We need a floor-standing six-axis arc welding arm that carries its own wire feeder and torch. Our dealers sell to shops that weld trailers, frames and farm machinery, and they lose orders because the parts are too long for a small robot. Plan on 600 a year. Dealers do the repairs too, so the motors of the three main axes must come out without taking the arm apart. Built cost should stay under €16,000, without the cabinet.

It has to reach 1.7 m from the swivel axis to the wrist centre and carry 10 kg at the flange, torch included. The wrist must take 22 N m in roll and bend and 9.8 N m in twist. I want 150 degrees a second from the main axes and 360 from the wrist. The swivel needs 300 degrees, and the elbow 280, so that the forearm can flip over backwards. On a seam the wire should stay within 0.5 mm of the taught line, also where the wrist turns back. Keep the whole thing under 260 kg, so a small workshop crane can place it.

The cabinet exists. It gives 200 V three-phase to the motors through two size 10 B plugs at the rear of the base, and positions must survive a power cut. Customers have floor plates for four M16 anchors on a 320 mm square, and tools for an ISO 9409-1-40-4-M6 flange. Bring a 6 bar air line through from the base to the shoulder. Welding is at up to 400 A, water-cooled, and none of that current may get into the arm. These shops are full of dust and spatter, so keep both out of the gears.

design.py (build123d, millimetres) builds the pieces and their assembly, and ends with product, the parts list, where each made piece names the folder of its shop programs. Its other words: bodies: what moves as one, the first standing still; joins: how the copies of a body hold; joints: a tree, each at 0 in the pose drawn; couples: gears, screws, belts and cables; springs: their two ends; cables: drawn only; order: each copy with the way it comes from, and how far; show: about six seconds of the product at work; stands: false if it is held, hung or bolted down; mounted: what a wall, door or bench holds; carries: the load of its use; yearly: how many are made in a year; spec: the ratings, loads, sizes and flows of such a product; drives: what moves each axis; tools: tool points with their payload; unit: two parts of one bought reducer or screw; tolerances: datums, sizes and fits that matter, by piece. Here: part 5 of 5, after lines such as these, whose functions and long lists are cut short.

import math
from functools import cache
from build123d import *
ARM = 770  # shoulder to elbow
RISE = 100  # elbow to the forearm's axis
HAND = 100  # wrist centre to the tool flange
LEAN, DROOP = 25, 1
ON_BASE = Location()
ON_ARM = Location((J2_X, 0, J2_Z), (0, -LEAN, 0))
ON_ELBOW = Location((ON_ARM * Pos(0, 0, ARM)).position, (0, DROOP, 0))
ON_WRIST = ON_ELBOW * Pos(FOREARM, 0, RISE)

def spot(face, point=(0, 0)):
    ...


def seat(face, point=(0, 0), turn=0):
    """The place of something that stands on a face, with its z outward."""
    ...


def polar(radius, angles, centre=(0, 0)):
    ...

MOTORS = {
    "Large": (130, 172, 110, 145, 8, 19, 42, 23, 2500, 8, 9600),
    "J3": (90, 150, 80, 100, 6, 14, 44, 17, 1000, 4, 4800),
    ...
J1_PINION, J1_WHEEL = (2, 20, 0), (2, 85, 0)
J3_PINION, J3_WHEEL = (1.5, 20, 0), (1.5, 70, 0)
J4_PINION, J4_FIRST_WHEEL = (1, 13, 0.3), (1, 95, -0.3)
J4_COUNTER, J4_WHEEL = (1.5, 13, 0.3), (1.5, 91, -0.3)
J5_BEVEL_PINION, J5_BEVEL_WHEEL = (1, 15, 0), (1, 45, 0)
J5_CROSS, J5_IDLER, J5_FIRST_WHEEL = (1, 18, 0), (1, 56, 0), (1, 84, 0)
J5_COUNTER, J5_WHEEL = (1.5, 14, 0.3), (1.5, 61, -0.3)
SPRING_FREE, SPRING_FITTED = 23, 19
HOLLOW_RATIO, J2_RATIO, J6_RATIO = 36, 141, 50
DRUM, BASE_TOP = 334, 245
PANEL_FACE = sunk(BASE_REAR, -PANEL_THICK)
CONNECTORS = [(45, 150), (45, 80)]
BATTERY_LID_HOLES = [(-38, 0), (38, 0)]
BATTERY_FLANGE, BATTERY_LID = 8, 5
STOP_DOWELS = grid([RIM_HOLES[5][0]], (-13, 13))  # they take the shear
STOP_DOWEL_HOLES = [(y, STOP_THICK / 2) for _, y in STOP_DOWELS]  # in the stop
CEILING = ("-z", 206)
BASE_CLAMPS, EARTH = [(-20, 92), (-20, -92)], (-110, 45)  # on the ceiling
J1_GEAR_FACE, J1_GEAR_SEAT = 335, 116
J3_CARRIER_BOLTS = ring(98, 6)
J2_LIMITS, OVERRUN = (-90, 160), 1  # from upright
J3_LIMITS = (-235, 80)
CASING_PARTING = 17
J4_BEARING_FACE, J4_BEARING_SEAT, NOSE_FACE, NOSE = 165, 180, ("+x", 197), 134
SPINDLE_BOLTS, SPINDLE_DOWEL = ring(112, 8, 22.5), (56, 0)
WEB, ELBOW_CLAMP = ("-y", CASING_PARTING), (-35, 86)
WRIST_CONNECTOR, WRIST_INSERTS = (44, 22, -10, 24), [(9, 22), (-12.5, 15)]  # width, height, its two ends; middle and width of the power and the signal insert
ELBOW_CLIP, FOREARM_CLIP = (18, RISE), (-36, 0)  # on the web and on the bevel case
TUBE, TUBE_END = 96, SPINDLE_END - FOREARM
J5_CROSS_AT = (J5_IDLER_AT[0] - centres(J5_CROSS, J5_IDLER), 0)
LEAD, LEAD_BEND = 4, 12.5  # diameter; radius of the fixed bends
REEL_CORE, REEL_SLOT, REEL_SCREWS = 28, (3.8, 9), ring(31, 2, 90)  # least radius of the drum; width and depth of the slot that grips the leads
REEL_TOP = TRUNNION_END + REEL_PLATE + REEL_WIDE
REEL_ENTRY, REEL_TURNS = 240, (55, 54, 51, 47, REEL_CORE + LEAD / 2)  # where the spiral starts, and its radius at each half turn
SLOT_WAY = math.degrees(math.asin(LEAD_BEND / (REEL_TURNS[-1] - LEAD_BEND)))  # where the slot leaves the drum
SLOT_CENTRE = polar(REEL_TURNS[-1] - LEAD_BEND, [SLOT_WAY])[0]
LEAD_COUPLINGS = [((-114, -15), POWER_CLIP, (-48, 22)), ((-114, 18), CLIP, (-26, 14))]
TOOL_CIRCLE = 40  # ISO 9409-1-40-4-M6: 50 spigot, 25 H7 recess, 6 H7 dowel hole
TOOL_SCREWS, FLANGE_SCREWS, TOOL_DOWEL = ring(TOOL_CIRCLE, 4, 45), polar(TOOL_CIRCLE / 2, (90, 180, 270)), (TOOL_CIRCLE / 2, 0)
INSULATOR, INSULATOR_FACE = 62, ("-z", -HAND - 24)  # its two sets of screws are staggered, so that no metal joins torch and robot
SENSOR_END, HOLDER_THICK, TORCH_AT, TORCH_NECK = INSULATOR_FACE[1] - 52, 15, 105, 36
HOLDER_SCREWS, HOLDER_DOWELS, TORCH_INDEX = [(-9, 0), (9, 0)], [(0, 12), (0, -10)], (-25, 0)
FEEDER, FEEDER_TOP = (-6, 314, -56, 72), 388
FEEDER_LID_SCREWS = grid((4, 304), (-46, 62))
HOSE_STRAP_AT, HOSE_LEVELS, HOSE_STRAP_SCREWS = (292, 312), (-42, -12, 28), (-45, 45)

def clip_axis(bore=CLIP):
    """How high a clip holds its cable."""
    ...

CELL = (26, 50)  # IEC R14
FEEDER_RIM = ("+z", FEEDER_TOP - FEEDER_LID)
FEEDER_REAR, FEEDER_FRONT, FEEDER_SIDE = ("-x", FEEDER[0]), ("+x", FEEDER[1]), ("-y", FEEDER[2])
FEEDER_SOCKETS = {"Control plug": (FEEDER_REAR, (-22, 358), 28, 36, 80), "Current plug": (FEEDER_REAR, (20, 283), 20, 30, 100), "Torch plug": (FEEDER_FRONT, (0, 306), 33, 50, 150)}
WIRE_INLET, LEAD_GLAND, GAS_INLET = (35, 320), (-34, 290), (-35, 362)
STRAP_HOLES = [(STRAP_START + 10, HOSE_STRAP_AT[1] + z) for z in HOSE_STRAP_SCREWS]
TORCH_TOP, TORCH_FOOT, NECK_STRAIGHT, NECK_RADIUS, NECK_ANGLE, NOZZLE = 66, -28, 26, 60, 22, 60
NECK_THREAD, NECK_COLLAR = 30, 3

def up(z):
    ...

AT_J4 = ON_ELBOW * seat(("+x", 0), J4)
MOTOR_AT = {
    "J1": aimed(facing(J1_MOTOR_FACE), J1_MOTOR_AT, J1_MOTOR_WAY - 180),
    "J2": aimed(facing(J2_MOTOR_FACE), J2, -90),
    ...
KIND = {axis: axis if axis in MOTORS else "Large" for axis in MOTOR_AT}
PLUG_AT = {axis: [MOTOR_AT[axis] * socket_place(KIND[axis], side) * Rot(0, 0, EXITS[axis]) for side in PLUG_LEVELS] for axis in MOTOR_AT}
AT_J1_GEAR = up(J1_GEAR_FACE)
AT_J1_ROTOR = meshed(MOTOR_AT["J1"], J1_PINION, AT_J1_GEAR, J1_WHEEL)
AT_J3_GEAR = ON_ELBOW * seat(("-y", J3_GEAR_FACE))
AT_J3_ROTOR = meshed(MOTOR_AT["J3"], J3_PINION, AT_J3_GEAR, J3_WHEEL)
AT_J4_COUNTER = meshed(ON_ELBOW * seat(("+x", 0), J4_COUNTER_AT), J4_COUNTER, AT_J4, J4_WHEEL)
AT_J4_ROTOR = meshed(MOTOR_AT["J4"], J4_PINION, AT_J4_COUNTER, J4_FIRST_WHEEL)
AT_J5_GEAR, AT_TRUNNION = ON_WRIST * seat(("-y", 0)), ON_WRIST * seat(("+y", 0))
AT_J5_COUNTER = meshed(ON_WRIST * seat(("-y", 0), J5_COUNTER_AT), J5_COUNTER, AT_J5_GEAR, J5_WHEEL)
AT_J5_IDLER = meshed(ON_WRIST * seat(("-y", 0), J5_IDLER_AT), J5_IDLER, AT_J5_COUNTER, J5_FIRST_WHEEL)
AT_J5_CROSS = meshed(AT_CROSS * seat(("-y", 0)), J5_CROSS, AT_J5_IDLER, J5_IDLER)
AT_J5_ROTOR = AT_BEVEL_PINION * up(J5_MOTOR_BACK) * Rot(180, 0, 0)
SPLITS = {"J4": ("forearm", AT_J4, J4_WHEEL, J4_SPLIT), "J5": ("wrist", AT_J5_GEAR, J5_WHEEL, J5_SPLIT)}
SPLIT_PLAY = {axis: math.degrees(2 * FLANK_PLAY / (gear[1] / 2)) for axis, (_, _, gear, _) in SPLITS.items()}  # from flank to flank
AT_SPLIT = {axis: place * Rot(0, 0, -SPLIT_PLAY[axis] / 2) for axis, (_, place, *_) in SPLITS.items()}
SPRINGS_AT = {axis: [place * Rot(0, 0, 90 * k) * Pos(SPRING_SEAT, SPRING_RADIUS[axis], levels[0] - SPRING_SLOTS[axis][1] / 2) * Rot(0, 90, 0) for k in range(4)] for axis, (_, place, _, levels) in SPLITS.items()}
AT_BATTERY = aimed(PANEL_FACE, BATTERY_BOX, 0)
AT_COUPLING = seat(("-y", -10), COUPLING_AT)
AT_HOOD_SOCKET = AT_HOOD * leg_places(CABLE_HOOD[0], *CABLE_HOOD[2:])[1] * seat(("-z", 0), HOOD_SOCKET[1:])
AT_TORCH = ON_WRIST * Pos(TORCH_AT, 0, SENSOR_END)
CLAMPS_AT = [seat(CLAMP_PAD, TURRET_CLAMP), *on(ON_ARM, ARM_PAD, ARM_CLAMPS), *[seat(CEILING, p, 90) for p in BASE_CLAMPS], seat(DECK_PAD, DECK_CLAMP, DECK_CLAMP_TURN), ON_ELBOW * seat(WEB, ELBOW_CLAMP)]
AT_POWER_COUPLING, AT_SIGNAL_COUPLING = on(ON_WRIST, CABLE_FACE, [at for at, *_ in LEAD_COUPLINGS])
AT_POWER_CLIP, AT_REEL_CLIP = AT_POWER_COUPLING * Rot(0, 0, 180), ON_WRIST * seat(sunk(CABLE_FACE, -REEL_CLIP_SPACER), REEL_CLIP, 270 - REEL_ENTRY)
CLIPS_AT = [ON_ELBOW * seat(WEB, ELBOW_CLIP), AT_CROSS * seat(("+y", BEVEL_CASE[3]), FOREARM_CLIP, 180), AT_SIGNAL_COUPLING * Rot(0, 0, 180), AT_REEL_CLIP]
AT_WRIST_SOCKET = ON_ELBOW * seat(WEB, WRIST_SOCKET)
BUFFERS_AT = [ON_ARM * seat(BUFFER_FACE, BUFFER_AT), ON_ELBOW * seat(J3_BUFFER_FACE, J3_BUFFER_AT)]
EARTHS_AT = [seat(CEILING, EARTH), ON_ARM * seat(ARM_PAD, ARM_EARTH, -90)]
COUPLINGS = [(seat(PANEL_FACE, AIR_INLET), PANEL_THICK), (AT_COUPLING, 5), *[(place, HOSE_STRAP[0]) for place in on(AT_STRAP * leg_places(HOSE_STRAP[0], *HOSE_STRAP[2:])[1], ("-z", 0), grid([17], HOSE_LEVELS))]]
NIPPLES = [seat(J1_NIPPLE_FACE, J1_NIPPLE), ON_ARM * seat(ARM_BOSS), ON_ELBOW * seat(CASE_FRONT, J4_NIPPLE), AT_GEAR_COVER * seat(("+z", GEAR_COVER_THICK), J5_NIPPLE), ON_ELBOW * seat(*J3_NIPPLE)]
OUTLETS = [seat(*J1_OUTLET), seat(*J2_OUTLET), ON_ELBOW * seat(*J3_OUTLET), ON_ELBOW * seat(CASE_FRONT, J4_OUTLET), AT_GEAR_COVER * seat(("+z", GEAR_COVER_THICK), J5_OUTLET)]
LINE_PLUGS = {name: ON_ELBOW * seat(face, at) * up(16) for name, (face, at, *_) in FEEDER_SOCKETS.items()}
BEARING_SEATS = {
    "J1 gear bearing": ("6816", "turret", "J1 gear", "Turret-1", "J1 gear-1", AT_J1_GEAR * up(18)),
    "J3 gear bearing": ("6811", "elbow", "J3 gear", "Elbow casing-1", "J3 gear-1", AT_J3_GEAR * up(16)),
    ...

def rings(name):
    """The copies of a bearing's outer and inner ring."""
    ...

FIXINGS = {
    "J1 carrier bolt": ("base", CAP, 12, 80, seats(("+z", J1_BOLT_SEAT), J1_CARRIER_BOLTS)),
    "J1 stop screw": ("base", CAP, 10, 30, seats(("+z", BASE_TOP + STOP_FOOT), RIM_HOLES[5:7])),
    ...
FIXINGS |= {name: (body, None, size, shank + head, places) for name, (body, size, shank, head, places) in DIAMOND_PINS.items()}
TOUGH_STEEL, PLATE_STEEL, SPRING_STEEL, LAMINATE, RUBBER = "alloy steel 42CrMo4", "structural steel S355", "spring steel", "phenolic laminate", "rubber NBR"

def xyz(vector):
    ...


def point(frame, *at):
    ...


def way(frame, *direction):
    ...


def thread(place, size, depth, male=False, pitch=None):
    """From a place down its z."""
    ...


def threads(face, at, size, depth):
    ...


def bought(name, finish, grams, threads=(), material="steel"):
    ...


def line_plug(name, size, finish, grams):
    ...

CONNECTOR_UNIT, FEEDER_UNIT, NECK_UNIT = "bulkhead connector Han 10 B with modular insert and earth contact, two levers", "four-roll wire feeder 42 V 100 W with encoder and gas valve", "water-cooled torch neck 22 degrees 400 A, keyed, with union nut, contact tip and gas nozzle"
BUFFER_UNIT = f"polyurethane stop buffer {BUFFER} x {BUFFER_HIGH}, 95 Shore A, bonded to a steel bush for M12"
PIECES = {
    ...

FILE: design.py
    "Earth terminal": bought("earth ring terminal M6 for 4 mm2, with serrated washer", "brass", 3, material="brass"),
    "Plate washer": bought("washer ISO 7093 8", "zinc steel", 6),
    "Insulator washer": bought("washer ISO 7089 6", "zinc steel", 1),
    "Cable bush": bought("push-in cable bush 18 x 20", "black plastic", 2, material="PA6"),
    "End cap": bought("sealing end cap 52 x 7", "black rubber", 14, material=RUBBER),
    "Buffer": bought(BUFFER_UNIT, "black rubber", 24, material="TPU"),
    "Buffer bush": bought(BUFFER_UNIT, "blackened steel", 72),
    "Grease nipple": bought("grease nipple DIN 71412 A M6", "zinc steel", 3, [thread(Location(), 6, 5.5, True)]),
    "Coupling": bought("bulkhead quick coupling M12 with tail for a hose of 6 mm bore", "nickel", 45, [thread(Location(), 12, 16, True)], "brass"),
    "Coupling nut": {"bought": "ISO4035 M12"},
    "Connector": bought(CONNECTOR_UNIT, "#9b978e paint", 210, material="aluminium"),
    "Connector insert": bought(CONNECTOR_UNIT, "#d4d2c6 plastic", 90, material="PC"),
    "Battery box": bought("battery box for four R14 cells, 6 V, with spring contacts, 0.5 A resettable fuse and brass M4 inserts", "black plastic", 110, threads(("+z", BATTERY_FLANGE), BATTERY_LID_HOLES, 4, BATTERY_FLANGE), "ABS"),
    "Battery lid": bought("lid with bridge contacts for the battery box", "black plastic", 45, material="ABS"),
    "Cell": bought("alkaline cell LR14 1.5 V", "nickel", 68),
    "Hood socket": bought("round panel socket M20, 12 poles, 60 V 8 A", "black plastic", 35, [thread(Location(), 20, 10, True, 1.5), thread(up(16), 20, 13, True, 1.5)], "PA6"),
    "Socket nut": bought("locknut M20 x 1.5", "nickel", 7, [thread(up(5), 20, 5, pitch=1.5)], "brass"),
    "Hood plug": line_plug("round keyed plug M20, 12 poles, 60 V 8 A", 20, "black plastic", 45),
    "Control plug": line_plug("round keyed control plug M28, 19 poles", 28, "#5f5c4c paint", 120),
    "Current plug": line_plug("welding current plug 400 A", 20, "black rubber", 190),
    "Torch plug": line_plug("Euro central torch connector 400 A with kink guard", 33, "black plastic", 380),
    "Feeder": bought(FEEDER_UNIT, "#38332f paint", 4900, [*threads(FEEDER_RIM, FEEDER_LID_SCREWS, 5, 12), *threads(FEEDER_SIDE, STRAP_HOLES, 5, 10),
                                                     *[thread(seat(face, at) * up(16), size, 13, True, 1.5) for face, at, size, *_ in FEEDER_SOCKETS.values()]], "aluminium"),
    "Feeder lid": bought("lid of the wire feeder", "#38332f paint", 400, material="aluminium"),
    "Collision sensor": bought("torch collision sensor 24 V with pilot recess and dowel holes", "black paint", 450, threads(("-z", SENSOR_END), HOLDER_SCREWS, 6, 13), "aluminium"),
    "Torch body": bought("robot torch body 400 A, water-cooled, with index lug", "black plastic", 420, [thread(up(TORCH_FOOT + 10), NECK_THREAD, 10, True, 1.5)], "brass"),
    "Torch neck": bought(NECK_UNIT, "nickel", 220, material="brass"),
    "Neck nut": bought(NECK_UNIT, "nickel", 45, [thread(up(TORCH_FOOT + 8), NECK_THREAD, 11, pitch=1.5)], "brass"),
    "Gas nozzle": bought(NECK_UNIT, "copper", 70, material="copper"),
}
PIECES["Bracket bolt"]["finish"] = "zinc steel"


def copies(listed):
    """Copies from names with commas between them; a fixing's name stands for all of its copies, a bearing's for its two rings, any other bare name for the first."""
    found = []
    for name in listed.split(", "):
        if name in FIXINGS:
            found += [f"{name}-{n + 1}" for n in range(len(FIXINGS[name][4]))]
        else:
            found += rings(name) if name in BEARING_SEATS else [name if name[-1].isdigit() else name + "-1"]
    return found


def motor(axis):
    return ", ".join(f"{KIND[axis]} {part}-{1 + (axis == 'J2')}" for part in ("stator", "brake", "encoder", "rotor"))


def numbered(name, *numbers):
    return ", ".join(f"{name}-{n}" for n in numbers)


J2_PLATES, J3_WASHERS = numbered("J2 pressure plate", 1, 2, 3), numbered("J3 washer", *range(1, len(J3_CARRIER_BOLTS) + 1))
INSULATOR_WASHERS = numbered("Insulator washer", *range(1, len(TOOL_SCREWS) + 1))
J4_SPRINGS, J5_SPRINGS = numbered("Gear spring", 1, 2, 3, 4), numbered("J5 gear spring", 1, 2, 3, 4)
BODIES = {body: copies(listed) for body, listed in {
    "base": "Base",
    "turret": "Turret, J1 case, J1 case O-ring, J1 seal, Shoulder housing, Rear bracket, Bracket bush, Coupling lug, Coupling-2, Coupling nut-2, Harness clamp-1, Clamp pad-1, Harness clamp-6, Clamp pad-6, Grease nipple-1, J2 case, J2 case O-ring, "
              + ", ".join([numbered("M23 plug", 1, 2, 3, 4), numbered("Large motor O-ring", 1, 2), numbered("Outlet plug", 1, 2)]),
    "J1 gear": "J1 gear, J1 input",
    "J1 rotor": "J1 pinion, J1 end washer",
    "arm": "Lower arm, Arm cover, Harness clamp-2, Harness clamp-3, Buffer, Buffer bush, Earth terminal-2, Grease nipple-2, J2 carrier, J2 carrier O-ring, J3 carrier, J3 carrier O-ring, J3 tube, J3 tube O-ring, J2 centre O-ring, "
           + ", ".join([numbered("Clamp pad", 2, 3), J2_PLATES, J3_WASHERS]),
    "J2 rotor": "J2 input",
    "elbow": "Elbow casing, Case cover, Elbow housing, Cable hood, Hood socket, Socket nut, Hood plug, J3 case, J3 case O-ring, J3 seal, J4 seal, Grease nipple-3, Feeder plate, Feeder, Feeder lid, Control plug, Current plug, Torch plug, Hose strap, "
             + ", ".join([numbered("Coupling", 3, 4, 5), numbered("Coupling nut", 3, 4, 5), numbered("M17 plug", 1, 2, 3, 4), numbered("Plate washer", 1, 2, 3, 4), numbered("Outlet plug", 3, 4)])
             + ", Grease nipple-5, J3 motor O-ring, J4 motor O-ring, Cable clip-1, Harness clamp-7, Clamp pad-7, Wrist socket, Wrist plug, Buffer-2, Buffer bush-2, J4 bearing outer, J4 rear seal",
    "J3 gear": "J3 gear, J3 input",
    "J3 rotor": "J3 pinion, J3 end washer",
    "forearm": "Forearm, Spindle, J4 gear, J4 bearing inner, Gear cover, Cable cover, Bevel case, End cap, J5 outer spacer, J5 seal-1, J5 seal-2, Grease nipple-4, M8 plug-1, M8 plug-2, "
               "J5 shim, Cross shaft shim, J5 motor O-ring, Outlet plug-5, Gauge plug, Cable cover gasket, Clip spacer, Power clip, Power coupling, Lead coupling, " + ", ".join([numbered("Cable clip", 2, 3, 4), J4_SPRINGS]),
    "J4 split": "J4 split gear",
    "J4 counter": "J4 countershaft, J4 wheel, J4 wheel key",
    "J4 rotor": "J4 pinion",
    "wrist": "Wrist housing, Wrist cap, Wrist cap gasket, J5 gear, Trunnion, Cable bush, Cable drum, Reel plate-1, Reel plate-2, J6 case, M8 plug-3, M8 plug-4, J5 circlip, J6 motor O-ring, J6 case O-ring, " + J5_SPRINGS,
    "J5 split": "J5 split gear",
    "J5 counter": "J5 countershaft, J5 wheel, J5 wheel key",
    "J5 idler": "J5 idler",
    "J5 cross": "J5 cross shaft, Bevel wheel, Bevel wheel shim, Bevel wheel key, Bevel end washer, J5 inner spacer",
    "J5 rotor": "Bevel pinion, Bevel pinion shim",
    "flange": "Tool flange, J6 output, Insulating flange, Collision sensor, Torch holder, Torch body, Torch neck, Neck nut, Gas nozzle, " + INSULATOR_WASHERS,
    "J6 rotor": "Wave generator",
}.items()}
for axis, carrier in zip(MOTOR_AT, ("turret", "turret", "elbow", "elbow", "forearm", "wrist")):
    BODIES[carrier] += copies(motor(axis))[:3]
    BODIES[f"{axis} rotor"] += copies(motor(axis))[3:]
for name, (body, *_) in FIXINGS.items():
    BODIES[body] += copies(name)
for name, (_, outer, inner, *_) in BEARING_SEATS.items():
    BODIES[outer].append(rings(name)[0])
    BODIES[inner].append(rings(name)[1])

# Seals, dowels (m6 in H7) and the inner rings on the cross shaft (j5) are drawn at their nominal size
PRESSED = [("J1 seal", "Turret"), ("J3 seal", "Elbow casing"), ("J4 seal", "Case cover"), ("J5 seal-1", "Forearm"), ("J5 seal-2", "Forearm"), ("End cap", "Bevel case"), ("Cable bush", "Trunnion"),
           ("J4 wheel", "J4 countershaft"), ("J5 wheel", "J5 countershaft"), ("J2 dowel", "J2 carrier"), ("J3 dowel", "J3 carrier"), ("Case dowel", "Elbow casing"),
           ("J4 rear seal", "Elbow casing"), ("J1 stop dowel", "Base"), ("J4 spring pin", "J4 split gear"), ("J5 spring pin", "J5 split gear"), ("Holder dowel", "Torch holder"),
           ("Insulator dowel", "Insulating flange"), ("Sensor dowel", "Insulating flange"), ("Spindle dowel", "Spindle"), ("Gear cover dowel", "Forearm"), ("Trunnion dowel", "Wrist housing"), ("Flange dowel", "J6 output"),
           ("Case diamond pin", "Elbow casing"), ("Gear cover diamond pin", "Forearm"), ("Holder diamond pin", "Torch holder")]
JOINS = [[copy, *copies(seat_of), "press"] for name, seat_of in PRESSED for copy in copies(name)]
# Every outer ring is pressed, and the cross shaft takes its inner rings on the bench. The other shafts enter bearings that no anvil can back: they slide in, and are
# bonded with medium-strength anaerobic retaining compound (Loctite 641), which lets them be drawn for service. Each inner ring also lies at a shoulder.
for name, (*_, housing, shaft, _) in BEARING_SEATS.items():
    JOINS += [[rings(name)[0], housing, "press"], [rings(name)[1], shaft, "press" if shaft == "J5 cross shaft-1" else "glue"]]
JOINS += [["Coupling lug-1", "Rear bracket-1", "weld"], ["Bracket bush-1", "Rear bracket-1", "glue"], ["Torch holder-1", "Torch body-1", "clamp"]]
JOINS += [["Power clip-1", "Power coupling-1", "clamp"], ["Cable clip-3", "Lead coupling-1", "clamp"]]
JOINS += [[f"Clamp pad-{n + 1}", f"Harness clamp-{n + 1}", "glue"] for n in range(len(CLAMPS_AT))]
# Flange sealant closes the faces under the case cover, the gear cover, the bevel case, the J4 gear, the J5 gear and the trunnion; it isn't drawn

# ---------------------------------------------------------------- axes and drives
X, Y, Z = (1, 0, 0), (0, 1, 0), (0, 0, 1)
ELBOW_ANGLE = LEAN + DROOP
RATIOS = {
    "J1": J1_WHEEL[1] / J1_PINION[1] * HOLLOW_RATIO, "J2": J2_RATIO, "J3": J3_WHEEL[1] / J3_PINION[1] * HOLLOW_RATIO,
    "J4": J4_WHEEL[1] / J4_COUNTER[1] * J4_FIRST_WHEEL[1] / J4_PINION[1],
    "J5": J5_WHEEL[1] / J5_COUNTER[1] * J5_FIRST_WHEEL[1] / J5_CROSS[1] * J5_BEVEL_WHEEL[1] / J5_BEVEL_PINION[1], "J6": J6_RATIO,
}
# The bare wrist bends 140 degrees each way; with the torch turned toward the forearm the program keeps J5 within 105.
# Axis: on, moves, frame, direction, range from the pose as drawn, degrees a second, efficiency
AXES = {
    "J1": ("base", "turret", up(J1_GEAR_FACE), Z, (-170, 170), 165, 0.8),
    "J2": ("turret", "arm", ON_ARM * Pos(0, 100, 0), Y, [LEAN + limit for limit in J2_LIMITS], 165, 0.8),
    "J3": ("arm", "elbow", ON_ELBOW * Pos(0, 125, 0), Y, [limit - ELBOW_ANGLE for limit in J3_LIMITS], 175, 0.8),
    "J4": ("elbow", "forearm", AT_J4 * up(J4_BEARING_SEAT), Z, (-200, 200), 400, 0.92),
    "J5": ("forearm", "wrist", ON_WRIST, Y, (-90 - 140, -90 + 140), 400, 0.86),
    "J6": ("wrist", "flange", ON_WRIST * up(-66), Z, (-450, 450), 520, 0.7),
}
# Shaft: on, frame, direction, what it follows, turns for one of that, its own part and the one that it meshes with
SHAFTS = {
    "J1 gear": ("turret", AT_J1_GEAR, Z, "J1", -HOLLOW_RATIO, "J1 input, J1 carrier"),
    "J1 rotor": ("turret", AT_J1_ROTOR, (0, 0, -1), "J1 gear", -J1_WHEEL[1] / J1_PINION[1], "J1 pinion, J1 gear"),
    "J2 rotor": ("turret", MOTOR_AT["J2"], Z, "J2", J2_RATIO, "J2 input, J2 carrier"),
    "J3 gear": ("elbow", AT_J3_GEAR, (0, 0, -1), "J3", -HOLLOW_RATIO, "J3 input, J3 carrier"),
    "J3 rotor": ("elbow", AT_J3_ROTOR, Z, "J3 gear", -J3_WHEEL[1] / J3_PINION[1], "J3 pinion, J3 gear"),
    "J4 counter": ("elbow", AT_J4_COUNTER * up(140), Z, "J4", -J4_WHEEL[1] / J4_COUNTER[1], "J4 countershaft, J4 gear"),
    "J4 rotor": ("elbow", AT_J4_ROTOR, Z, "J4 counter", -J4_FIRST_WHEEL[1] / J4_PINION[1], "J4 pinion, J4 wheel"),
    "J5 counter": ("forearm", AT_J5_COUNTER * up(65), (0, 0, -1), "J5", -J5_WHEEL[1] / J5_COUNTER[1], "J5 countershaft, J5 gear"),
    "J5 idler": ("forearm", AT_J5_IDLER * up(65), (0, 0, -1), "J5 counter", -J5_FIRST_WHEEL[1] / J5_IDLER[1], "J5 idler, J5 wheel"),
    "J5 cross": ("forearm", AT_J5_CROSS * up(35), (0, 0, -1), "J5 idler", -J5_IDLER[1] / J5_CROSS[1], "J5 cross shaft, J5 idler"),
    "J5 rotor": ("forearm", AT_J5_ROTOR, Z, "J5 cross", -J5_BEVEL_WHEEL[1] / J5_BEVEL_PINION[1], "Bevel pinion, Bevel wheel"),
    "J6 rotor": ("wrist", MOTOR_AT["J6"], (0, 0, -1), "J6", -J6_RATIO, "Wave generator, J6 output"),
}


REDUCER_PEAKS = {"J1": 2450, "J2": 2700, "J3": 825, "J6": 34}  # N m; the controller keeps within them


def drive(axis):
    rated = MOTORS[KIND[axis]][9] * RATIOS[axis] * AXES[axis][6]
    return {"joint": axis, "by": copies(motor(axis))[::3], "rated": round(rated), "peak": round(min(2.5 * rated, REDUCER_PEAKS.get(axis, math.inf))), "speed": AXES[axis][5], "brake": True}


# ---------------------------------------------------------------- order of assembly
def put(listed, frame, direction, travel):
    return {"put": copies(listed) if listed[0] != "@" else [listed], "from": way(frame, *direction), "travel": travel}


def fitted(name, place, travel=60):
    return put(name, place, Z, travel)


def fix(name, more=60):
    return fitted(name, FIXINGS[name][4][0], FIXINGS[name][3] + more)


def group(name, first, *steps):
    return {"group": name, "steps": [{"put": copies(first)}, *steps]}


def plugs(axis, name, first):
    return put(numbered(name, first, first + 1), PLUG_AT[axis][0], Z, 0.6 * MOTORS[KIND[axis]][7])


def outlet(n, travel=40):
    return fitted(f"Outlet plug-{n}", OUTLETS[n - 1], travel)


def bulkhead(n):
    return [fitted(f"Coupling-{n}", COUPLINGS[n - 1][0]), put(f"Coupling nut-{n}", COUPLINGS[n - 1][0], DOWN, 40)]


def buffered(n):
    return [fitted(f"Buffer-{n}, Buffer bush-{n}", BUFFERS_AT[n - 1], 40), fix(f"J{n + 1} buffer screw")]


def split_gear(axis):
    return group(f"{axis} split gear", f"{axis} split gear", put(f"{axis} spring pin", AT_SPLIT[axis], DOWN, 20))


def spindle_bolts(side):
    """Those on one side come in beside the forearm's tube."""
    listed = [copy for copy, (y, _) in zip(copies("Spindle bolt"), SPINDLE_BOLTS) if y * side > 0]
    return {"put": listed, "path": [xyz(Vector(way(AT_J4, *Z)) * 30), [0, 320 * side, 0]]}


def on_stand(*steps):
    """The bench groups; the arm, built on a stand that leaves the base open below; then the arm is set on the floor."""
    return [*[step for step in steps if "group" in step], {"group": "arm on its stand", "steps": [step for step in steps if "group" not in step]}, {"put": ["@arm on its stand"]}]


DOWN, LEFT, RIGHT, BACK = (0, 0, -1), Y, (0, -1, 0), (-1, 0, 0)
# Only the wrist's two leads go in on the bench: they are drawn through the trunnion and wound on the reel, and then their contacts are pushed into the couplings' shells.
# The main harness is drawn in from the panel, small plugs first, when all links stand, and the forearm's leads from the elbow;
# the clamps, clips and covers close on them after that. The cables' own steps aren't listed
ORDER = on_stand(
    *[group(f"clamp {n + 1}", f"Harness clamp-{n + 1}", put(f"Clamp pad-{n + 1}", place, DOWN, 50)) for n, place in enumerate(CLAMPS_AT)],
    {"put": ["Base-1"]}, group("J1 tube", "J1 tube", put("J1 tube O-ring", ON_BASE, DOWN, 20)), put("@J1 tube", ON_BASE, Z, 40),
    group("J1 reducer", "J1 carrier, J1 case, J1 input", put("J1 carrier O-ring", ON_BASE, DOWN, 20), put("J1 case O-ring", ON_BASE, Z, 30)),
    put("@J1 reducer", ON_BASE, Z, 160), fix("J1 carrier bolt"), put("J1 gear", ON_BASE, Z, 60), fix("J1 gear screw"), fix("J1 stop dowel", 130), put("J1 stop", ON_BASE, Z, 150), fix("J1 stop screw", 130),
    group("turret", "Turret", put("J1 seal", ON_BASE, DOWN, 90), put("J1 gear bearing", ON_BASE, DOWN, 80), fix("Stop screw"), fitted("Grease nipple-1", NIPPLES[0], 70), outlet(1, 280), outlet(2)),
    put("@turret", ON_BASE, Z, 130), fix("Turret bolt", 280),
    group("J1 motor", motor("J1"), fitted("J1 pinion", AT_J1_ROTOR), fitted("J1 end washer", AT_J1_ROTOR), fix("J1 pinion screw"), fitted("Large motor O-ring-1", MOTOR_AT["J1"]), plugs("J1", "M23 plug", 1)),
    put("@J1 motor", ON_BASE, Z, 340), fix("J1 motor screw", 260),
    group("J2 reducer", "J2 carrier, J2 case", fix("J2 dowel"), put("J2 case O-ring", ON_BASE, RIGHT, 20), put("J2 carrier O-ring", ON_BASE, LEFT, 20), put("J2 centre O-ring", ON_BASE, LEFT, 20)),
    put("@J2 reducer", ON_BASE, LEFT, 130), fix("J2 case bolt", 90),
    group("J3 tube", "J3 tube", put("J3 tube O-ring", ON_ARM, RIGHT, 120)),
    group("lower arm", "Lower arm", *buffered(1), fitted("Grease nipple-2", NIPPLES[1]), put("@J3 tube", ON_ARM, RIGHT, 120)),
    put("@lower arm", ON_BASE, LEFT, 160), put(J2_PLATES, ON_BASE, LEFT, 20), fix("J2 carrier bolt"),
    group("J2 motor", motor("J2"), fitted("J2 input", MOTOR_AT["J2"]), fix("J2 input screw"), fitted("Large motor O-ring-2", MOTOR_AT["J2"], 110), plugs("J2", "M23 plug", 3)),
    put("@J2 motor", ON_BASE, RIGHT, 320), fix("J2 motor screw", 200),
    group("J3 reducer", "J3 carrier, J3 case, J3 input", put("J3 case O-ring", ON_BASE, RIGHT, 50), put("J3 carrier O-ring", ON_BASE, LEFT, 20), fitted("J3 gear", AT_J3_GEAR), fix("J3 gear screw"), fix("J3 dowel")),
    group("J3 motor", motor("J3"), fitted("J3 pinion", AT_J3_ROTOR), fitted("J3 end washer", AT_J3_ROTOR), fix("J3 pinion screw"), plugs("J3", "M17 plug", 1)),
    group("J4 motor", motor("J4"), fitted("J4 pinion", AT_J4_ROTOR), fix("J4 set screw"), plugs("J4", "M17 plug", 3)),
    group("J4 countershaft", "J4 countershaft", put("J4 wheel key", AT_J4_COUNTER, X, 20), put("J4 wheel", AT_J4_COUNTER, DOWN, 50)),
    split_gear("J4"), group("J4 gear", "J4 gear", fitted(J4_SPRINGS, AT_J4, 20), fitted("@J4 split gear", AT_J4, 30)),
    group("spindle", "Spindle", fix("Spindle dowel")),
    group("J4 drive", "Case cover", fitted("J4 seal", AT_J4), put("J4 counter front bearing", AT_J4, DOWN, 30), put("J4 pinion bearing", AT_J4, DOWN, 30), fitted("Grease nipple-3", NIPPLES[2]), outlet(4),
          put("J4 bearing outer, J4 bearing inner", AT_J4, DOWN, 30), fix("J4 bearing screw"), fitted("@spindle", AT_J4, 100),
          put("@J4 gear", AT_J4, DOWN, 70), fix("J4 gear screw"), put("@J4 countershaft", AT_J4, DOWN, 80)),
    group("elbow", "Elbow casing", put("J3 seal", ON_ELBOW, LEFT, 70), put("J3 gear bearing", ON_ELBOW, LEFT, 60), put("@J3 reducer", ON_ELBOW, LEFT, 70), fix("J3 case bolt"),
          fitted("Grease nipple-5", NIPPLES[4], 110), outlet(3), put("J3 motor O-ring", ON_ELBOW, RIGHT, 220), put("J4 motor O-ring", ON_ELBOW, BACK, 220),
          put("@J3 motor", ON_ELBOW, RIGHT, 280), fix("J3 motor screw", 200), fitted("J4 rear seal", AT_J4, 80), fitted("J4 counter rear bearing", AT_J4, 80), fix("Case dowel"), fix("Case diamond pin"),
          fitted("@J4 drive", AT_J4, 90), fix("Case screw"), put("@J4 motor", ON_ELBOW, BACK, 290), fix("J4 motor screw", 200), *buffered(2)),
    put("@elbow", ON_BASE, RIGHT, 380), put(J3_WASHERS, ON_BASE, LEFT, 20), fix("J3 carrier bolt"),
    group("J5 motor", motor("J5"), fitted("Bevel pinion shim", AT_J5_ROTOR, 20), fitted("Bevel pinion", AT_J5_ROTOR), fix("Bevel pinion screw"), plugs("J5", "M8 plug", 1)),
    group("cross shaft", "J5 cross shaft", put("Cross shaft outer bearing", AT_J5_CROSS, DOWN, 50), put("J5 inner spacer", AT_J5_CROSS, DOWN, 50), put("J5 outer spacer", AT_J5_CROSS, DOWN, 50),
          put("Cross shaft inner bearing", AT_J5_CROSS, DOWN, 40), put("Bevel wheel shim", AT_J5_CROSS, DOWN, 20), put("Bevel wheel key", AT_J5_CROSS, X, 20)),
    group("bevel drive", "Bevel case", fitted("@cross shaft", AT_J5_CROSS), put("Bevel wheel", AT_J5_CROSS, DOWN, 70), put("Bevel end washer", AT_J5_CROSS, DOWN, 60), fix("Bevel wheel screw"),
          put("J5 motor O-ring", ON_WRIST, BACK, 20), put("@J5 motor", ON_WRIST, BACK, 50), fix("J5 motor screw", 120), put("End cap", ON_WRIST, LEFT, 20)),
    group("J5 countershaft", "J5 countershaft", put("J5 wheel key", AT_J5_COUNTER, X, 20), fitted("J5 wheel", AT_J5_COUNTER)),
    group("gear cover", "Gear cover", put("Idler outer bearing", ON_WRIST, LEFT, 20), put("J5 counter outer bearing", ON_WRIST, LEFT, 20), fitted("Grease nipple-4", NIPPLES[3]), outlet(5)),
    group("J6 motor", motor("J6"), plugs("J6", "M8 plug", 3)), group("J6 reducer", "J6 output, J6 case", fix("Flange dowel"), put("J6 case O-ring", ON_WRIST, Z, 20)),

    group("wrist", "Wrist housing", put("J6 motor O-ring", ON_WRIST, Z, 80), put("@J6 motor", ON_WRIST, Z, 110), fix("J6 motor screw", 110), put("Wave generator", ON_WRIST, DOWN, 30), fix("Wave generator screw"),
          put("@J6 reducer", ON_WRIST, DOWN, 40), fix("J6 case screw"), put("Tool flange", ON_WRIST, DOWN, 40), fix("Flange screw"), put("Wrist cap gasket", ON_WRIST, Z, 60), put("Wrist cap", ON_WRIST, Z, 60), fix("Wrist cap screw")),
    split_gear("J5"), group("J5 gear", "J5 gear", fitted(J5_SPRINGS, AT_J5_GEAR, 20), fitted("@J5 split gear", AT_J5_GEAR, 30), fitted("J5 circlip", AT_J5_GEAR, 10)),
    group("forearm", "Forearm", put("Cross shaft shim", ON_WRIST, LEFT, 110), put("@bevel drive", ON_WRIST, LEFT, 150), fix("Bevel case screw"), put("J5 seal-1", ON_WRIST, RIGHT, 50), put("J5 seal-2", ON_WRIST, LEFT, 40),
          put("Wrist gear bearing", ON_WRIST, RIGHT, 50), put("J5 shim", ON_WRIST, LEFT, 40), put("Wrist trunnion bearing", ON_WRIST, LEFT, 40), put("@wrist", ON_WRIST, X, 130), fix("Trunnion dowel"),
          put("J5 counter inner bearing", ON_WRIST, RIGHT, 50), put("Idler inner bearing", ON_WRIST, RIGHT, 50),
          put("@J5 gear", ON_WRIST, RIGHT, 60), fix("J5 gear screw"), put("Trunnion", ON_WRIST, LEFT, 40), fix("Trunnion screw"), put("Cable bush", ON_WRIST, LEFT, 30),
          *[put(name, ON_WRIST, LEFT, 30) for name in ("Gauge plug", "Reel plate-1", "Cable drum", "Reel plate-2")], fix("Reel screw"),
          put("@J5 countershaft", ON_WRIST, RIGHT, 50), put("J5 idler", ON_WRIST, RIGHT, 50),
          fix("Gear cover dowel"), fix("Gear cover diamond pin"), put("@gear cover", ON_WRIST, RIGHT, 30), fix("Gear cover screw")),
    fitted("@forearm", AT_J4, 40), spindle_bolts(1), spindle_bolts(-1),
    group("panel", "Panel", put("Connector-1, Connector insert-1", ON_BASE, BACK, 30), put("Connector-2, Connector insert-2", ON_BASE, BACK, 60), fix("Connector screw"),
          put("Battery box", ON_BASE, BACK, 100), fix("Battery box screw"), *bulkhead(1)),
    put("@panel", ON_BASE, BACK, 80), fix("Panel screw"), put("@clamp 4", ON_BASE, DOWN, 220), put("@clamp 5", ON_BASE, DOWN, 220), fix("Base clamp screw", 220), put("Earth terminal", ON_BASE, DOWN, 220), fix("Earth screw", 220),
    put("@clamp 6", ON_BASE, Z, 50), fix("Deck clamp screw", 40), put("@clamp 1", ON_BASE, Z, 50), fix("Turret clamp screw", 40),
    *[put(name, ON_BASE, LEFT, 40) for name in ("@clamp 2", "@clamp 3", "Earth terminal-2", "Arm cover")], fix("Arm clamp screw"), fix("Arm earth screw"), fix("Arm cover screw"),
    fitted("@clamp 7", CLAMPS_AT[6], 40), fix("Elbow clamp screw", 30), fitted("Wrist socket, Wrist plug", AT_WRIST_SOCKET, 40), fix("Wrist socket screw", 30), fitted("Cable clip-1", CLIPS_AT[0], 40), fix("Elbow clip screw", 30),
    group("power coupling", "Power clip", put("Power coupling", AT_POWER_COUPLING, BACK, 40)), group("lead coupling", "Cable clip-3", put("Lead coupling", AT_SIGNAL_COUPLING, BACK, 40)),
    *[put(name, ON_WRIST, LEFT, 50) for name in ("Cable clip-2", "@power coupling", "@lead coupling", "Clip spacer", "Cable clip-4")], fix("Forearm clip screw"), fix("Wrist clip screw"),
    put("Cable cover gasket", ON_WRIST, LEFT, 40), put("Cable cover", ON_WRIST, LEFT, 40), fix("Cable cover screw"),
    group("cable hood", "Cable hood", fitted("Hood socket", AT_HOOD_SOCKET), put("Socket nut", AT_HOOD_SOCKET, DOWN, 20), fitted("Hood plug", AT_HOOD_SOCKET)),
    put("@cable hood", ON_ELBOW, (-1, 0, 1), 150), fix("Hood screw"), fix("Hood top screw"),
) + [
    put(numbered("Cell", 1, 2, 3, 4), ON_BASE, BACK, 100), put("Battery lid", ON_BASE, BACK, 50), fix("Battery lid screw"),
    group("rear bracket", "Rear bracket", put("Coupling lug", ON_BASE, Z, 30), put("Bracket bush", ON_BASE, Z, 50), *bulkhead(2)),
    put("@rear bracket", ON_BASE, BACK, 120), fix("Bracket bolt"), put("Feeder plate", ON_ELBOW, Z, 30),
    put(numbered("Plate washer", 1, 2, 3, 4), ON_ELBOW, Z, 30), fix("Feeder plate screw"),
    put("Feeder", ON_ELBOW, Z, 30), fix("Feeder screw", 170), put("Feeder lid", ON_ELBOW, Z, 30), fix("Feeder lid screw"), put("Hose strap", ON_ELBOW, RIGHT, 30), fix("Strap screw"),
    *bulkhead(3), *bulkhead(4), *bulkhead(5), *[fitted(name, place) for name, place in LINE_PLUGS.items()],
    group("insulating flange", "Insulating flange", fix("Insulator dowel"), fix("Sensor dowel")),
    put("@insulating flange", ON_WRIST, DOWN, 30), put(INSULATOR_WASHERS, ON_WRIST, DOWN, 30), fix("Insulator screw"), put("Collision sensor", ON_WRIST, DOWN, 30), fix("Sensor screw"),
    group("torch", "Torch holder", fix("Holder dowel"), fix("Holder diamond pin"), fitted("Torch body", AT_TORCH), fix("Torch clamp screw"), put("Torch neck, Neck nut, Gas nozzle", AT_TORCH, DOWN, 30)),
    put("@torch", ON_WRIST, DOWN, 130), fix("Holder screw"),
    put("Shoulder housing", ON_BASE, RIGHT, 260), fix("Shoulder housing screw"), fix("Shoulder housing top screw"),
    put("Elbow housing", ON_ELBOW, RIGHT, 220), fix("Elbow housing side screw"), fix("Elbow housing top screw", 200),
]

# ---------------------------------------------------------------- cables
FRAMES = {"base": ON_BASE, "turret": ON_BASE, "arm": ON_ARM, "elbow": ON_ELBOW, "forearm": ON_WRIST, "wrist": ON_WRIST, "flange": ON_WRIST}


def stations(*listed):
    """(body, point, direction) from the bodies' own frames into the product's."""
    return [[body, point(FRAMES[body], *at), way(FRAMES[body], *direction)] for body, at, direction in listed]


def strand(route, radius, angle):
    """One cable of a bundle, at a radius and an angle from the bundle's middle."""
    side, last, found = Vector(way(Rot(0, 0, angle), *X)), Vector(Z), []
    for body, at, direction in route:
        ahead = Vector(direction)
        side, last = side - (last + ahead) * (side.dot(ahead) / (1 + last.dot(ahead))), ahead
        found.append([body, xyz(Vector(at) + side * radius), direction])
    return found


def into(body, place, *at):
    """A cable's end, against the x of a plug."""
    return [[body, point(place, *at), way(place, *BACK)]]


def cable(d, through, finish="black rubber"):
    return {"d": d, "finish": finish, "through": through}


UP_J1 = stations(("base", (0, 0, 215), Z), ("turret", (0, 0, 382), Z))
OVER_DECK = [["turret", point(CLAMPS_AT[0], 0, y, 18), Y] for y in (-14, 14)]
SHOULDER_LOOP = [OVER_DECK[1], *stations(("turret", (-52, 198, 350), (0.35, 0.4, -1)), ("turret", (20, 222, 280), (1, 0.15, -0.35)), ("turret", (130, 228, 312), (1, 0, 0.9)), ("arm", (0, 228, -60), Z), ("arm", (0, 200, 108), Z))]
ELBOW_LOOP = stations(("arm", (0, 200, 674), Z), ("arm", (0, 250, 735), (0, 0.5, 1)), ("arm", (0, 205, ARM), RIGHT))
TO_ELBOW = [*UP_J1, *stations(("turret", (-22, 34, 420), (-0.6, 1, 0)), ("turret", (-48, 70, 406), (-0.7, 1, -0.5))), OVER_DECK[0], *SHOULDER_LOOP,
            *stations(("arm", (0, 200, 140), Z), ("arm", (0, 180, 180), (0, -1, 1)), ("arm", (0, 145, 270), Z), ("arm", (0, 150, 540), Z), ("arm", (0, 182, 610), (0, 1, 1.1)), ("arm", (0, 200, 650), Z)), *ELBOW_LOOP,
            *stations(("arm", (0, 150, ARM), RIGHT), ("elbow", (0, 22, 0), RIGHT), ("elbow", (-22, -12, 30), (-0.5, 0, 1)), *[("elbow", (ELBOW_CLAMP[0], CASING_PARTING - 18, ELBOW_CLAMP[1] + z), Z) for z in (-14, 14)])]
TO_DECK = [*stations(("turret", (18, -26, 420), (0.7, -1, 0))), *[["turret", point(CLAMPS_AT[5], 0, y, 18), way(CLAMPS_AT[5], *RIGHT)] for y in (14, -14)]]
TO_HEAD = [*stations(("elbow", (-9, 6, 171), X), ("elbow", (6, 5, 156), DOWN), ("elbow", (-4, 9, 115), DOWN), *[("elbow", (ELBOW_CLIP[0] + x, CASING_PARTING - clip_axis(), RISE), X) for x in (-7, 7)], ("elbow", (70, 0, RISE), X),
                     ("forearm", (TUBE_END, 0, 0), X), ("forearm", (-420, 0, 0), X), ("forearm", (-345, 24, 16), (1, 0.4, 0.2)), ("forearm", (-295, 44, 24), (1, 0.2, 0)), ("forearm", (-245, 44, 14), (1, -0.15, -0.5))),
           *[["forearm", point(CLIPS_AT[1], x, 0, clip_axis()), way(ON_WRIST, *X)] for x in (7, -7)]]


def base_loop(n):
    """Through a clamp on the base's ceiling and round a loop that takes the twist of J1."""
    (x, y), z, side = BASE_CLAMPS[n], CEILING[1] - 18, 1 - 2 * n
    return stations(("base", (x - 14, y, z), X), ("base", (x + 14, y, z), X), ("base", (85, 0.7 * y, 140), (0.3, -0.5 * side, -1)), ("base", (42, 0.2 * y, 95), (-1, -0.3 * side, 0)), ("base", (0, 0, 150), Z))


def to_turret(angle, n):
    return strand(base_loop(1), 7, 90 * n) + strand(UP_J1, 21, angle) + strand(TO_DECK, 7, 90 * n)


def to_elbow(angle):
    return strand(base_loop(0), 9, angle) + strand(TO_ELBOW, 9, angle)


def from_panel(axis, side):
    """From the power or the signal connector in the base."""
    return stations(("base", (PANEL_FACE[1] + 6, CONNECTORS[side][0] + 10 * (list(MOTOR_AT).index(axis) - 2.5), CONNECTORS[side][1]), X))


def to_plug(axis, side):
    size, carrier = MOTORS[KIND[axis]][7], next(body for body, listed in BODIES.items() if copies(motor(axis))[0] in listed)
    return into(carrier, PLUG_AT[axis][side], 1.3 * size, 0, 0.55 * size)


def to_motor(axis, side, d, route, *last):
    return cable(d, [*from_panel(axis, side), *route, *stations(*last), *to_plug(axis, side)])


def winding(body, level, centre, radius, angles):
    """Stations on an arc that lies square to J5."""
    return stations(*[(body, (centre[0] + radius * u, level, centre[1] + radius * v), (-v, 0, u)) for u, v in polar(1, angles)])


def jog(start, end):
    """The middle of an S between two stations that point the same way."""
    a, b, ahead = Vector(start[1]), Vector(end[1]), Vector(start[2])
    chord = (b - a).normalized()
    return [start[0], xyz((a + b) / 2), xyz(chord * 2 * chord.dot(ahead) - ahead)]


def coupling_end(side, end):
    _, diameter, ends = LEAD_COUPLINGS[side]
    return ["forearm", point((AT_POWER_COUPLING, AT_SIGNAL_COUPLING)[side], ends[end], 0, clip_axis(diameter)), way(ON_WRIST, *X)]


def reel_lead(side):
    """From its coupling through a clip, round the reel, and by the drum's slot and the trunnion to the J6 motor."""
    level, bend, (u, v) = REEL_TOP - REEL_SLOT[1] + LEAD * (side + 0.5), LEAD_BEND + LEAD * side, SLOT_CENTRE
    route = [coupling_end(side, 1), *stations(("forearm", (-85.5, 66, 3.5), (0, 0.25, -1)), ("forearm", (-85.5, 69, -5), (0, 0.3, -1)))[:2 * side]]
    route += [["forearm", point(AT_REEL_CLIP, x, 0, clip_axis() + LEAD * (side - 0.5)), way(AT_REEL_CLIP, *X)] for x in (-6, 6)]
    for k, (outer, inner) in enumerate(zip(REEL_TURNS, REEL_TURNS[1:])):
        start = REEL_ENTRY + 180 * k
        route += winding("forearm", level, polar((outer - inner) / 2, [start])[0], (outer + inner) / 2, range(start, start + 180, 60))
    route += winding("wrist", level, (0, 0), REEL_TURNS[-1], [REEL_ENTRY]) + winding("wrist", level, (u, -v), LEAD_BEND, (-SLOT_WAY, 45 - SLOT_WAY / 2, 90))
    across = LEAD * (0.5 - side)
    return route + stations(("wrist", (u - bend, level - bend, 0), RIGHT), ("wrist", (across - 1, 40, 0), RIGHT), ("wrist", (across, 27, 13), Z)) + to_plug("J6", side)


def wrist_leads(axis, side, angle, head_angle):
    """The lengths of one lead: from the base to the elbow's connector, from there through the forearm's clip, and for J6 round the reel. The angles give its place in the two bundles."""
    (_, high, rear, front), middle, pair = WRIST_CONNECTOR, WRIST_INSERTS[side][0], {"J5": -1, "J6": 1}[axis]
    at_socket = lambda x, y, z, direction: ["elbow", point(AT_WRIST_SOCKET, middle + x, y, high / 2 + z), way(AT_WRIST_SOCKET, *direction)]
    main, bend = [*from_panel(axis, side), *to_elbow(angle), at_socket(2 * pair, rear, 0, Y)], 13 + LEAD * side
    head = [at_socket(0, front, 2 * pair, Y), at_socket(bend, front + bend, 2 * pair, X), *strand(TO_HEAD, 2.9, head_angle)[1 - side:]]
    if axis == "J5":
        x, turn, z = J5_CROSS_AT[0] + FOREARM_CLIP[0] + 7, 13 + 3 * side, 4 * side - 2
        back = stations(("forearm", (x + turn, 41 + turn, z), Y), ("forearm", (x, 41 + 2 * turn, z), BACK), ("forearm", (-236 - 14 * side, 51 + 4 * side, 1 - 5 * side), (-1, -0.8, 0)))
        return [cable(LEAD, main), cable(LEAD, [*head, *back, *to_plug(axis, side)])]
    return [cable(LEAD, main), cable(LEAD, [*head, jog(head[-1], coupling_end(side, 0)), coupling_end(side, 0)]), cable(LEAD, reel_lead(side))]


# Supply, all from the controller's cabinet by the two connectors in the base:
#   200 V three-phase from the six-axis amplifier, by the upper connector: J1 and J2 30 A peak on 4 x 2.5 mm2, J3 14 A on 4 x 1 mm2, J4 7 A on 4 x 0.5 mm2, J5 3.5 A and J6 2 A on 4 x 0.25 mm2.
#   That connector has 28 poles of 400 V 16 A, two for each phase of J1 and J2; the lower one has 51 poles of 160 V 10 A. Breaker and fuses are in the cabinet.
#   The six cores of J5 and of J6 pass the elbow in the 250 V insert of the wrist connector, and those of J6 the 630 V coupling under the cable cover; the earths make first. The M8 coupling carries only the J6 encoder.
#   Earth: from the upper connector to the base's own screw, from there on 4 mm2 to the lower arm, and by the fourth core of each power cable to its motor and link.
#   90 V DC, 2 A from the amplifier's brake output: one pair in each motor's power cable. The stop button's two channels drop the contactors and this output, and all six brakes fall in.
#   5 V DC, 2 A from the servo card, by the lower connector: one screened cable to each encoder, with its serial line and the 6 V of the four cells that keeps the counts.
#   42 V DC, 5 A from the welding source's interface, by the lower connector and the hood socket: feeder motor, its encoder and the gas valve. The collision sensor's 24 V contact runs in the torch hose to the feeder, and on to the stop circuit.
#   Welding current, 400 A on 95 mm2, comes with gas, water and the source's control cable in the sleeved bundle, and returns from the work. Laminate insulates feeder and torch from the arm.
CABLES = [
    to_motor("J1", 0, 10, to_turret(215, 0), ("turret", (102, -84, 432), Z), ("turret", (66, -60, 474), (-0.6, 0.35, 0.7))),
    to_motor("J1", 1, 6, to_turret(280, 1), ("turret", (100, -72, 436), Z), ("turret", (62, -48, 500), (-0.5, 0.2, 0.9))),
    to_motor("J2", 0, 10, to_turret(325, 2)), to_motor("J2", 1, 6, to_turret(0, 3), ("turret", (108, -96, 402), (0.5, -1, 0))),
    to_motor("J3", 0, 7, to_elbow(45), ("elbow", (-46, -30, 123), RIGHT), ("elbow", (-40, -54, 98), (0.5, 0, -1)), ("elbow", (12, -24, 27), (0.15, 0, -1))),
    to_motor("J3", 1, 5, to_elbow(88), ("elbow", (-36, -27, 117), RIGHT), ("elbow", (-32, -70, 80), (0.1, -0.2, -1)), ("elbow", (-5, -59, 5), (0.3, 0, -1))),
    to_motor("J4", 0, 6, to_elbow(130), ("elbow", (-26, -31, 124), (0.25, -1, 0)), ("elbow", (-6, -57, 101), (0.6, -0.4, -1))), to_motor("J4", 1, 5, to_elbow(168), ("elbow", (-21, -19, 116), (0.2, -1, 0))),
    *[length for lead in (("J5", 0, 238, 45), ("J5", 1, 314, 135), ("J6", 0, 203, -45), ("J6", 1, 273, -135)) for length in wrist_leads(*lead)],
    cable(6, [*stations(("base", (PANEL_FACE[1] + 6, CONNECTORS[1][0], CONNECTORS[1][1] - 10), X)), *to_elbow(0), *stations(("elbow", (-52, -10, 124), (-0.2, -0.3, 1))), ["elbow", point(AT_HOOD_SOCKET, 0, 0, -10), way(AT_HOOD_SOCKET, *Z)]]),
    cable(4, [["base", point(AT_BATTERY, 0, 0, BATTERY_FLANGE - CELL[1] - 3), X], *stations(("base", (-110, -10, 95), Y), ("base", (PANEL_FACE[1] + 6, CONNECTORS[1][0] - 15, CONNECTORS[1][1] + 10), BACK))]),
    cable(4, stations(("base", (PANEL_FACE[1] + 6, CONNECTORS[0][0], CONNECTORS[0][1] + 12), X), ("base", (EARTH[0] - 38, EARTH[1], CEILING[1] - 22), (0.4, 0, 1)),
                      ("base", (EARTH[0] - 24, EARTH[1], CEILING[1] - 3.5), (1, 0, 0.4))), "#5c9c2a plastic"),  # earth
    cable(4, [["base", point(EARTHS_AT[0], -24, 0, 3.5), BACK], *stations(("base", (EARTH[0] - 30, 72, CEILING[1] - 16), Y)), *base_loop(0), *TO_ELBOW[:TO_ELBOW.index(SHOULDER_LOOP[-1]) + 1],
              *stations(("arm", (0, 200, 136), Z), ("arm", (18, 196, 152), X)), ["arm", point(EARTHS_AT[1], -24, 0, 3.5), way(EARTHS_AT[1], *X)]], "#5c9c2a plastic"),  # earth of the lower arm
    cable(4, stations(("flange", (INSULATOR / 2, 0, SENSOR_END + 38), X), ("flange", (TORCH_AT - 18, 0, SENSOR_END + 46), X))),  # collision sensor
    cable(9, [["base", point(COUPLINGS[0][0], 0, 0, -36), X], *strand(UP_J1, 21, 150), *stations(("turret", (-70, 36, 415), (-1, 0.3, 0)), ("turret", (-140, 70, 398), (-1, 0, -0.3))), ["turret", point(AT_COUPLING, 0, 0, -36), RIGHT]]),  # air hose 6 x 9
    # Slack cloth sleeves lie round the loose leads of the two loops; no lead in them is over 7 across.
    cable(34, SHOULDER_LOOP, "#857b72 fabric"), cable(34, ELBOW_LOOP, "#857b72 fabric"),
    cable(7, [["elbow", point(AT_HOOD_SOCKET, 0, 0, 52), way(AT_HOOD_SOCKET, *Z)], *stations(("elbow", (-128, -22, 235), (0.3, -0.3, 1)), ("elbow", (FEEDER[0] - 20, *LEAD_GLAND), X))], "#8a7355 plastic"),
]

SLEEVE_MOUTH = (-150, 0, 118)
BUNDLE = stations(("elbow", SLEEVE_MOUTH, DOWN), ("elbow", (-103, 3, -143), (0.3, 0, -1)), ("arm", (-167, -43, 433), (0.1, -0.1, -1)), ("turret", (19, -58, 678), (1, -0.05, -0.25)),
                  ("turret", (330, -75, 680), (1, -0.1, 0.45)), ("base", (530, -131, 811), (1, -0.2, 0.3)), ("base", (760, -130, 640), (0.4, 0.1, -1)), ("base", (850, -20, 150), (0.1, 0.5, -1)), ("base", (880, 300, 21), Y))


def to_sleeve(d, finish, offset, *listed):
    mouth = ("elbow", tuple(Vector(SLEEVE_MOUTH) + Vector(*offset)), DOWN)
    return cable(d, stations(*[("elbow", at, direction) for at, direction in listed], mouth), finish)


def from_coupling(n, *listed):
    place = COUPLINGS[n][0]
    return [["elbow", point(place, 0, 0, 24), way(place, *Z)], *stations(*[("elbow", at, direction) for at, direction in listed])]


HOSE_Y = FEEDER[2] - 23
CABLES += [
    cable(42, BUNDLE, "#463f3c fabric"),
    cable(3, stations(*[("elbow", (u - 104, v + 3, 0.3 * u - 140), (-v, u, -0.3 * v)) for u, v in polar(27, range(-90, 271, 90))]), "white plastic"),  # cable tie
    to_sleeve(18, "#57504a rubber", (-8, 6), ((-86, -22, 358), BACK), ((-172, -14, 295), (-0.2, 0.1, -1))),
    to_sleeve(18, "black rubber", (6, 10), ((-106, 20, 283), BACK), ((-156, 20, 225), DOWN)),
    *[to_sleeve(12, "#57504a rubber", (6 * n - 2, -10), ((HOSE_STRAP_AT[0] - 30, HOSE_Y, HOSE_STRAP_AT[1] + z), BACK), ((20, HOSE_Y, 283 + 16 * n), BACK), ((-105 - 10 * n, -45, 232 + 8 * n), (-0.6, 0.4, -1))) for n, z in enumerate(HOSE_LEVELS)],
    # A spare air hose with an open end, and a coil of spare tube that hangs on it
    to_sleeve(8, "#3f8fc0 plastic", (-12, -8), ((284, -92, 430), (-0.3, 0, -1)), ((200, -92, 340), (-1, 0, -0.25)), ((63, -92, 326), (-1, 0, -0.2)), ((-20, -88, 299), (-1, 0.2, -0.4)), ((-138, -42, 245), (-0.5, 0.4, -1))),
    cable(5, stations(*[("elbow", (62 + u, -94 - n, 273 + v), (-v, 0, u)) for n, (u, v) in enumerate(polar(45, range(90, 451, 90)))]), "#cfc4b2 plastic"),
    *[cable(2.5, stations(*[("elbow", (x, u - 91, z + v), (0, -v, u)) for u, v in polar(7.5, range(0, 361, 90))]), "#b9b4a8 plastic") for x, z in ((63, 324), (200, 340))],  # their cable ties
    *[cable(15, stations(*[("elbow", (HOSE_STRAP_AT[0] - x, HOSE_Y, HOSE_STRAP_AT[1] + z), BACK) for x in (10, 56)]), "brass") for z in HOSE_LEVELS],  # ferrules of the three hoses
    cable(16, stations(("elbow", (20, HOSE_Y, 283), BACK), ("elbow", (-32, HOSE_Y + 6, 279), (-1, 0.22, -0.2))), "nickel"),  # hose joiner
    # Gas goes from the top coupling to the feeder's valve, and water from the other two into the torch hose and back
    cable(6, from_coupling(4, ((374, -82, 324), X), ((404, -80, 358), Z), ((372, -62, 392), (-1, 0.5, -0.2)), ((FEEDER[1] + 20, *GAS_INLET), BACK)), "#cfc4b2 plastic"),
    *[cable(8, from_coupling(n, ((FEEDER[1] + 80, -46, z), (1, 0.4, 0)), ((FEEDER[1] + 165, -14, z), (1, 0.3, 0))), "#57504a rubber") for n, z in ((2, 298), (3, 310))],
    cable(6, stations(("elbow", (FEEDER[0] - 20, *WIRE_INLET), BACK), ("elbow", (-150, 35, 230), (-0.3, 0, -1)), ("elbow", (-176, 0, 90), DOWN), ("elbow", (-128, -8, -150), (0.3, 0, -1)), ("arm", (-176, -62, 452), (0.1, -0.1, -1)),
                      ("arm", (-122, -82, 307), (1, 0, -0.5)), ("arm", (46, -70, 348), (0.6, 0.2, 0.8)), ("arm", (136, -20, 538), (0.15, 0.3, 1)), ("arm", (135, 122, 740), (-0.1, 0.2, 1)), ("arm", (40, 130, 868), (-1, 0.2, 0.4)),
                      ("arm", (-65, 199, 852), (-1, 0.7, -0.7)), ("arm", (-240, 291, 719), (-0.6, 0.35, -0.7)), ("base", (-418, 520, 560), (0, 0.35, -1)), ("base", (-350, 720, 20), (0.2, -0.4, -0.5)), ("base", (-373, 507, 3), RIGHT),
                      ("base", (-403, -282, 3), RIGHT)), "#e0b63c plastic"),  # wire conduit
    # The torch hose is 1.7 m long for 0.7 between its ends: its loop behind the forearm pays out as the wrist turns, and the program keeps J4 and J6 within what it gives.
    cable(32, stations(("elbow", (FEEDER[1] + 150, 0, 306), X), ("elbow", (625, 45, 250), (1, 0.8, -1.1)), ("elbow", (705, 112, 90), DOWN), ("elbow", (835, 120, -165), X), ("forearm", (0, 130, -60), Z),
                       ("forearm", (8, 126, 50), (0.2, -0.1, 1)), ("flange", (TORCH_AT + 75, 0, 55), DOWN), ("flange", (TORCH_AT, 0, SENSOR_END + TORCH_TOP), DOWN)), "#3a3532 rubber"),
]

SEAM = [(-14, 44, -22, 5, -49, -33), (-8, 40, -15.5, 11, -55, -17), (-1, 38.5, -12.5, 17.5, -59, 0), (6, 39, -12.5, 24, -60.5, 17), (12, 42, -15.5, 30, -60, 33), (14, 46, -21, 41, -40.5, 58), (15, 48, -24, 37, -17.5, 83)]
SHOW = [(SEAM[0], 1.1), *[(pose, 0.45) for pose in SEAM[1:]], ((8, 28, -18, 0, -96, 0), 0.8), ((-40, 12, -52, -15, 45, 0), 1.2), ((0,) * 6, 0.8)]

product = {
    "name": "Six-axis arc welding arm",
    "yearly": 600,
    "pieces": PIECES,
    "bodies": BODIES,
    "joins": JOINS,
    "joints": [*[{"name": name, "type": "hinge", "on": carrier, "moves": body, "at": point(frame, 0, 0, 0), "axis": way(frame, *direction), "range": list(span)} for name, (carrier, body, frame, direction, span, _, _) in AXES.items()],
               *[{"name": name, "type": "hinge", "on": carrier, "moves": name, "at": point(frame, 0, 0, 0), "axis": way(frame, *direction)} for name, (carrier, frame, direction, *_) in SHAFTS.items()],
               *[{"name": f"{axis} split", "type": "hinge", "on": carrier, "moves": f"{axis} split", "at": point(frame, 0, 0, levels[0]), "axis": way(frame, *Z), "range": [0, round(SPLIT_PLAY[axis], 2)]}
                 for axis, (carrier, frame, _, levels) in SPLITS.items()]],
    "springs": [{"copy": copy, "from": [SPLITS[axis][0], point(place, 0, 0, 0)], "to": [f"{axis} split", point(place, 0, 0, SPRING_FITTED)]}
                for axis, listed in (("J4", J4_SPRINGS), ("J5", J5_SPRINGS)) for copy, place in zip(copies(listed), SPRINGS_AT[axis])],
    "couples": [{"follows": name, "drive": leader, "ratio": ratio, "between": copies(pair), **({"unit": True} if abs(ratio) >= HOLLOW_RATIO else {})} for name, (*_, leader, ratio, pair) in SHAFTS.items()],
    "drives": [drive(axis) for axis in AXES],
    "tools": [{"on": "Tool flange-1", "at": point(ON_WRIST, 0, 0, -HAND), "payload_kg": 10}],
    "cables": CABLES,
    "order": ORDER,
    "show": [{"move": dict(zip(AXES, pose)), "seconds": seconds, "steady": pose in SEAM[1:]} for pose, seconds in SHOW],
    # The stop's two dowels share its shear, so both are round; each pair of holes is reamed in one set-up, and gauged.
    "tolerances": {name: {"features": [{"at": list(spot(face, p)), "size": "H7", "position": 0.02} for p in holes]}
                   for name, face, holes in (("Base", ("+z", BASE_TOP - 6), STOP_DOWELS), ("J1 stop", ("-y", 6), STOP_DOWEL_HOLES))},
    "carries": [{"on": ["Tool flange-1"], "newtons": 100}],
    "stands": False,
    "mounted": ["Base-1"],
    "spec": {"grams": 230000, "mates": [["Tool flange-1", f"PCD {TOOL_CIRCLE}"], ["Base-1", "holes 320"]],
             "volts": 200, "loads": [{"joint": axis, "newton_metres": moment} for axis, moment in (("J4", 22), ("J5", 22), ("J6", 9.8))],
             "flows": [{"of": "air", "bar": 6, "in": point(COUPLINGS[0][0], 0, 0, 20), "out": point(AT_COUPLING, 0, 0, 20), "bore": 5}]},
}
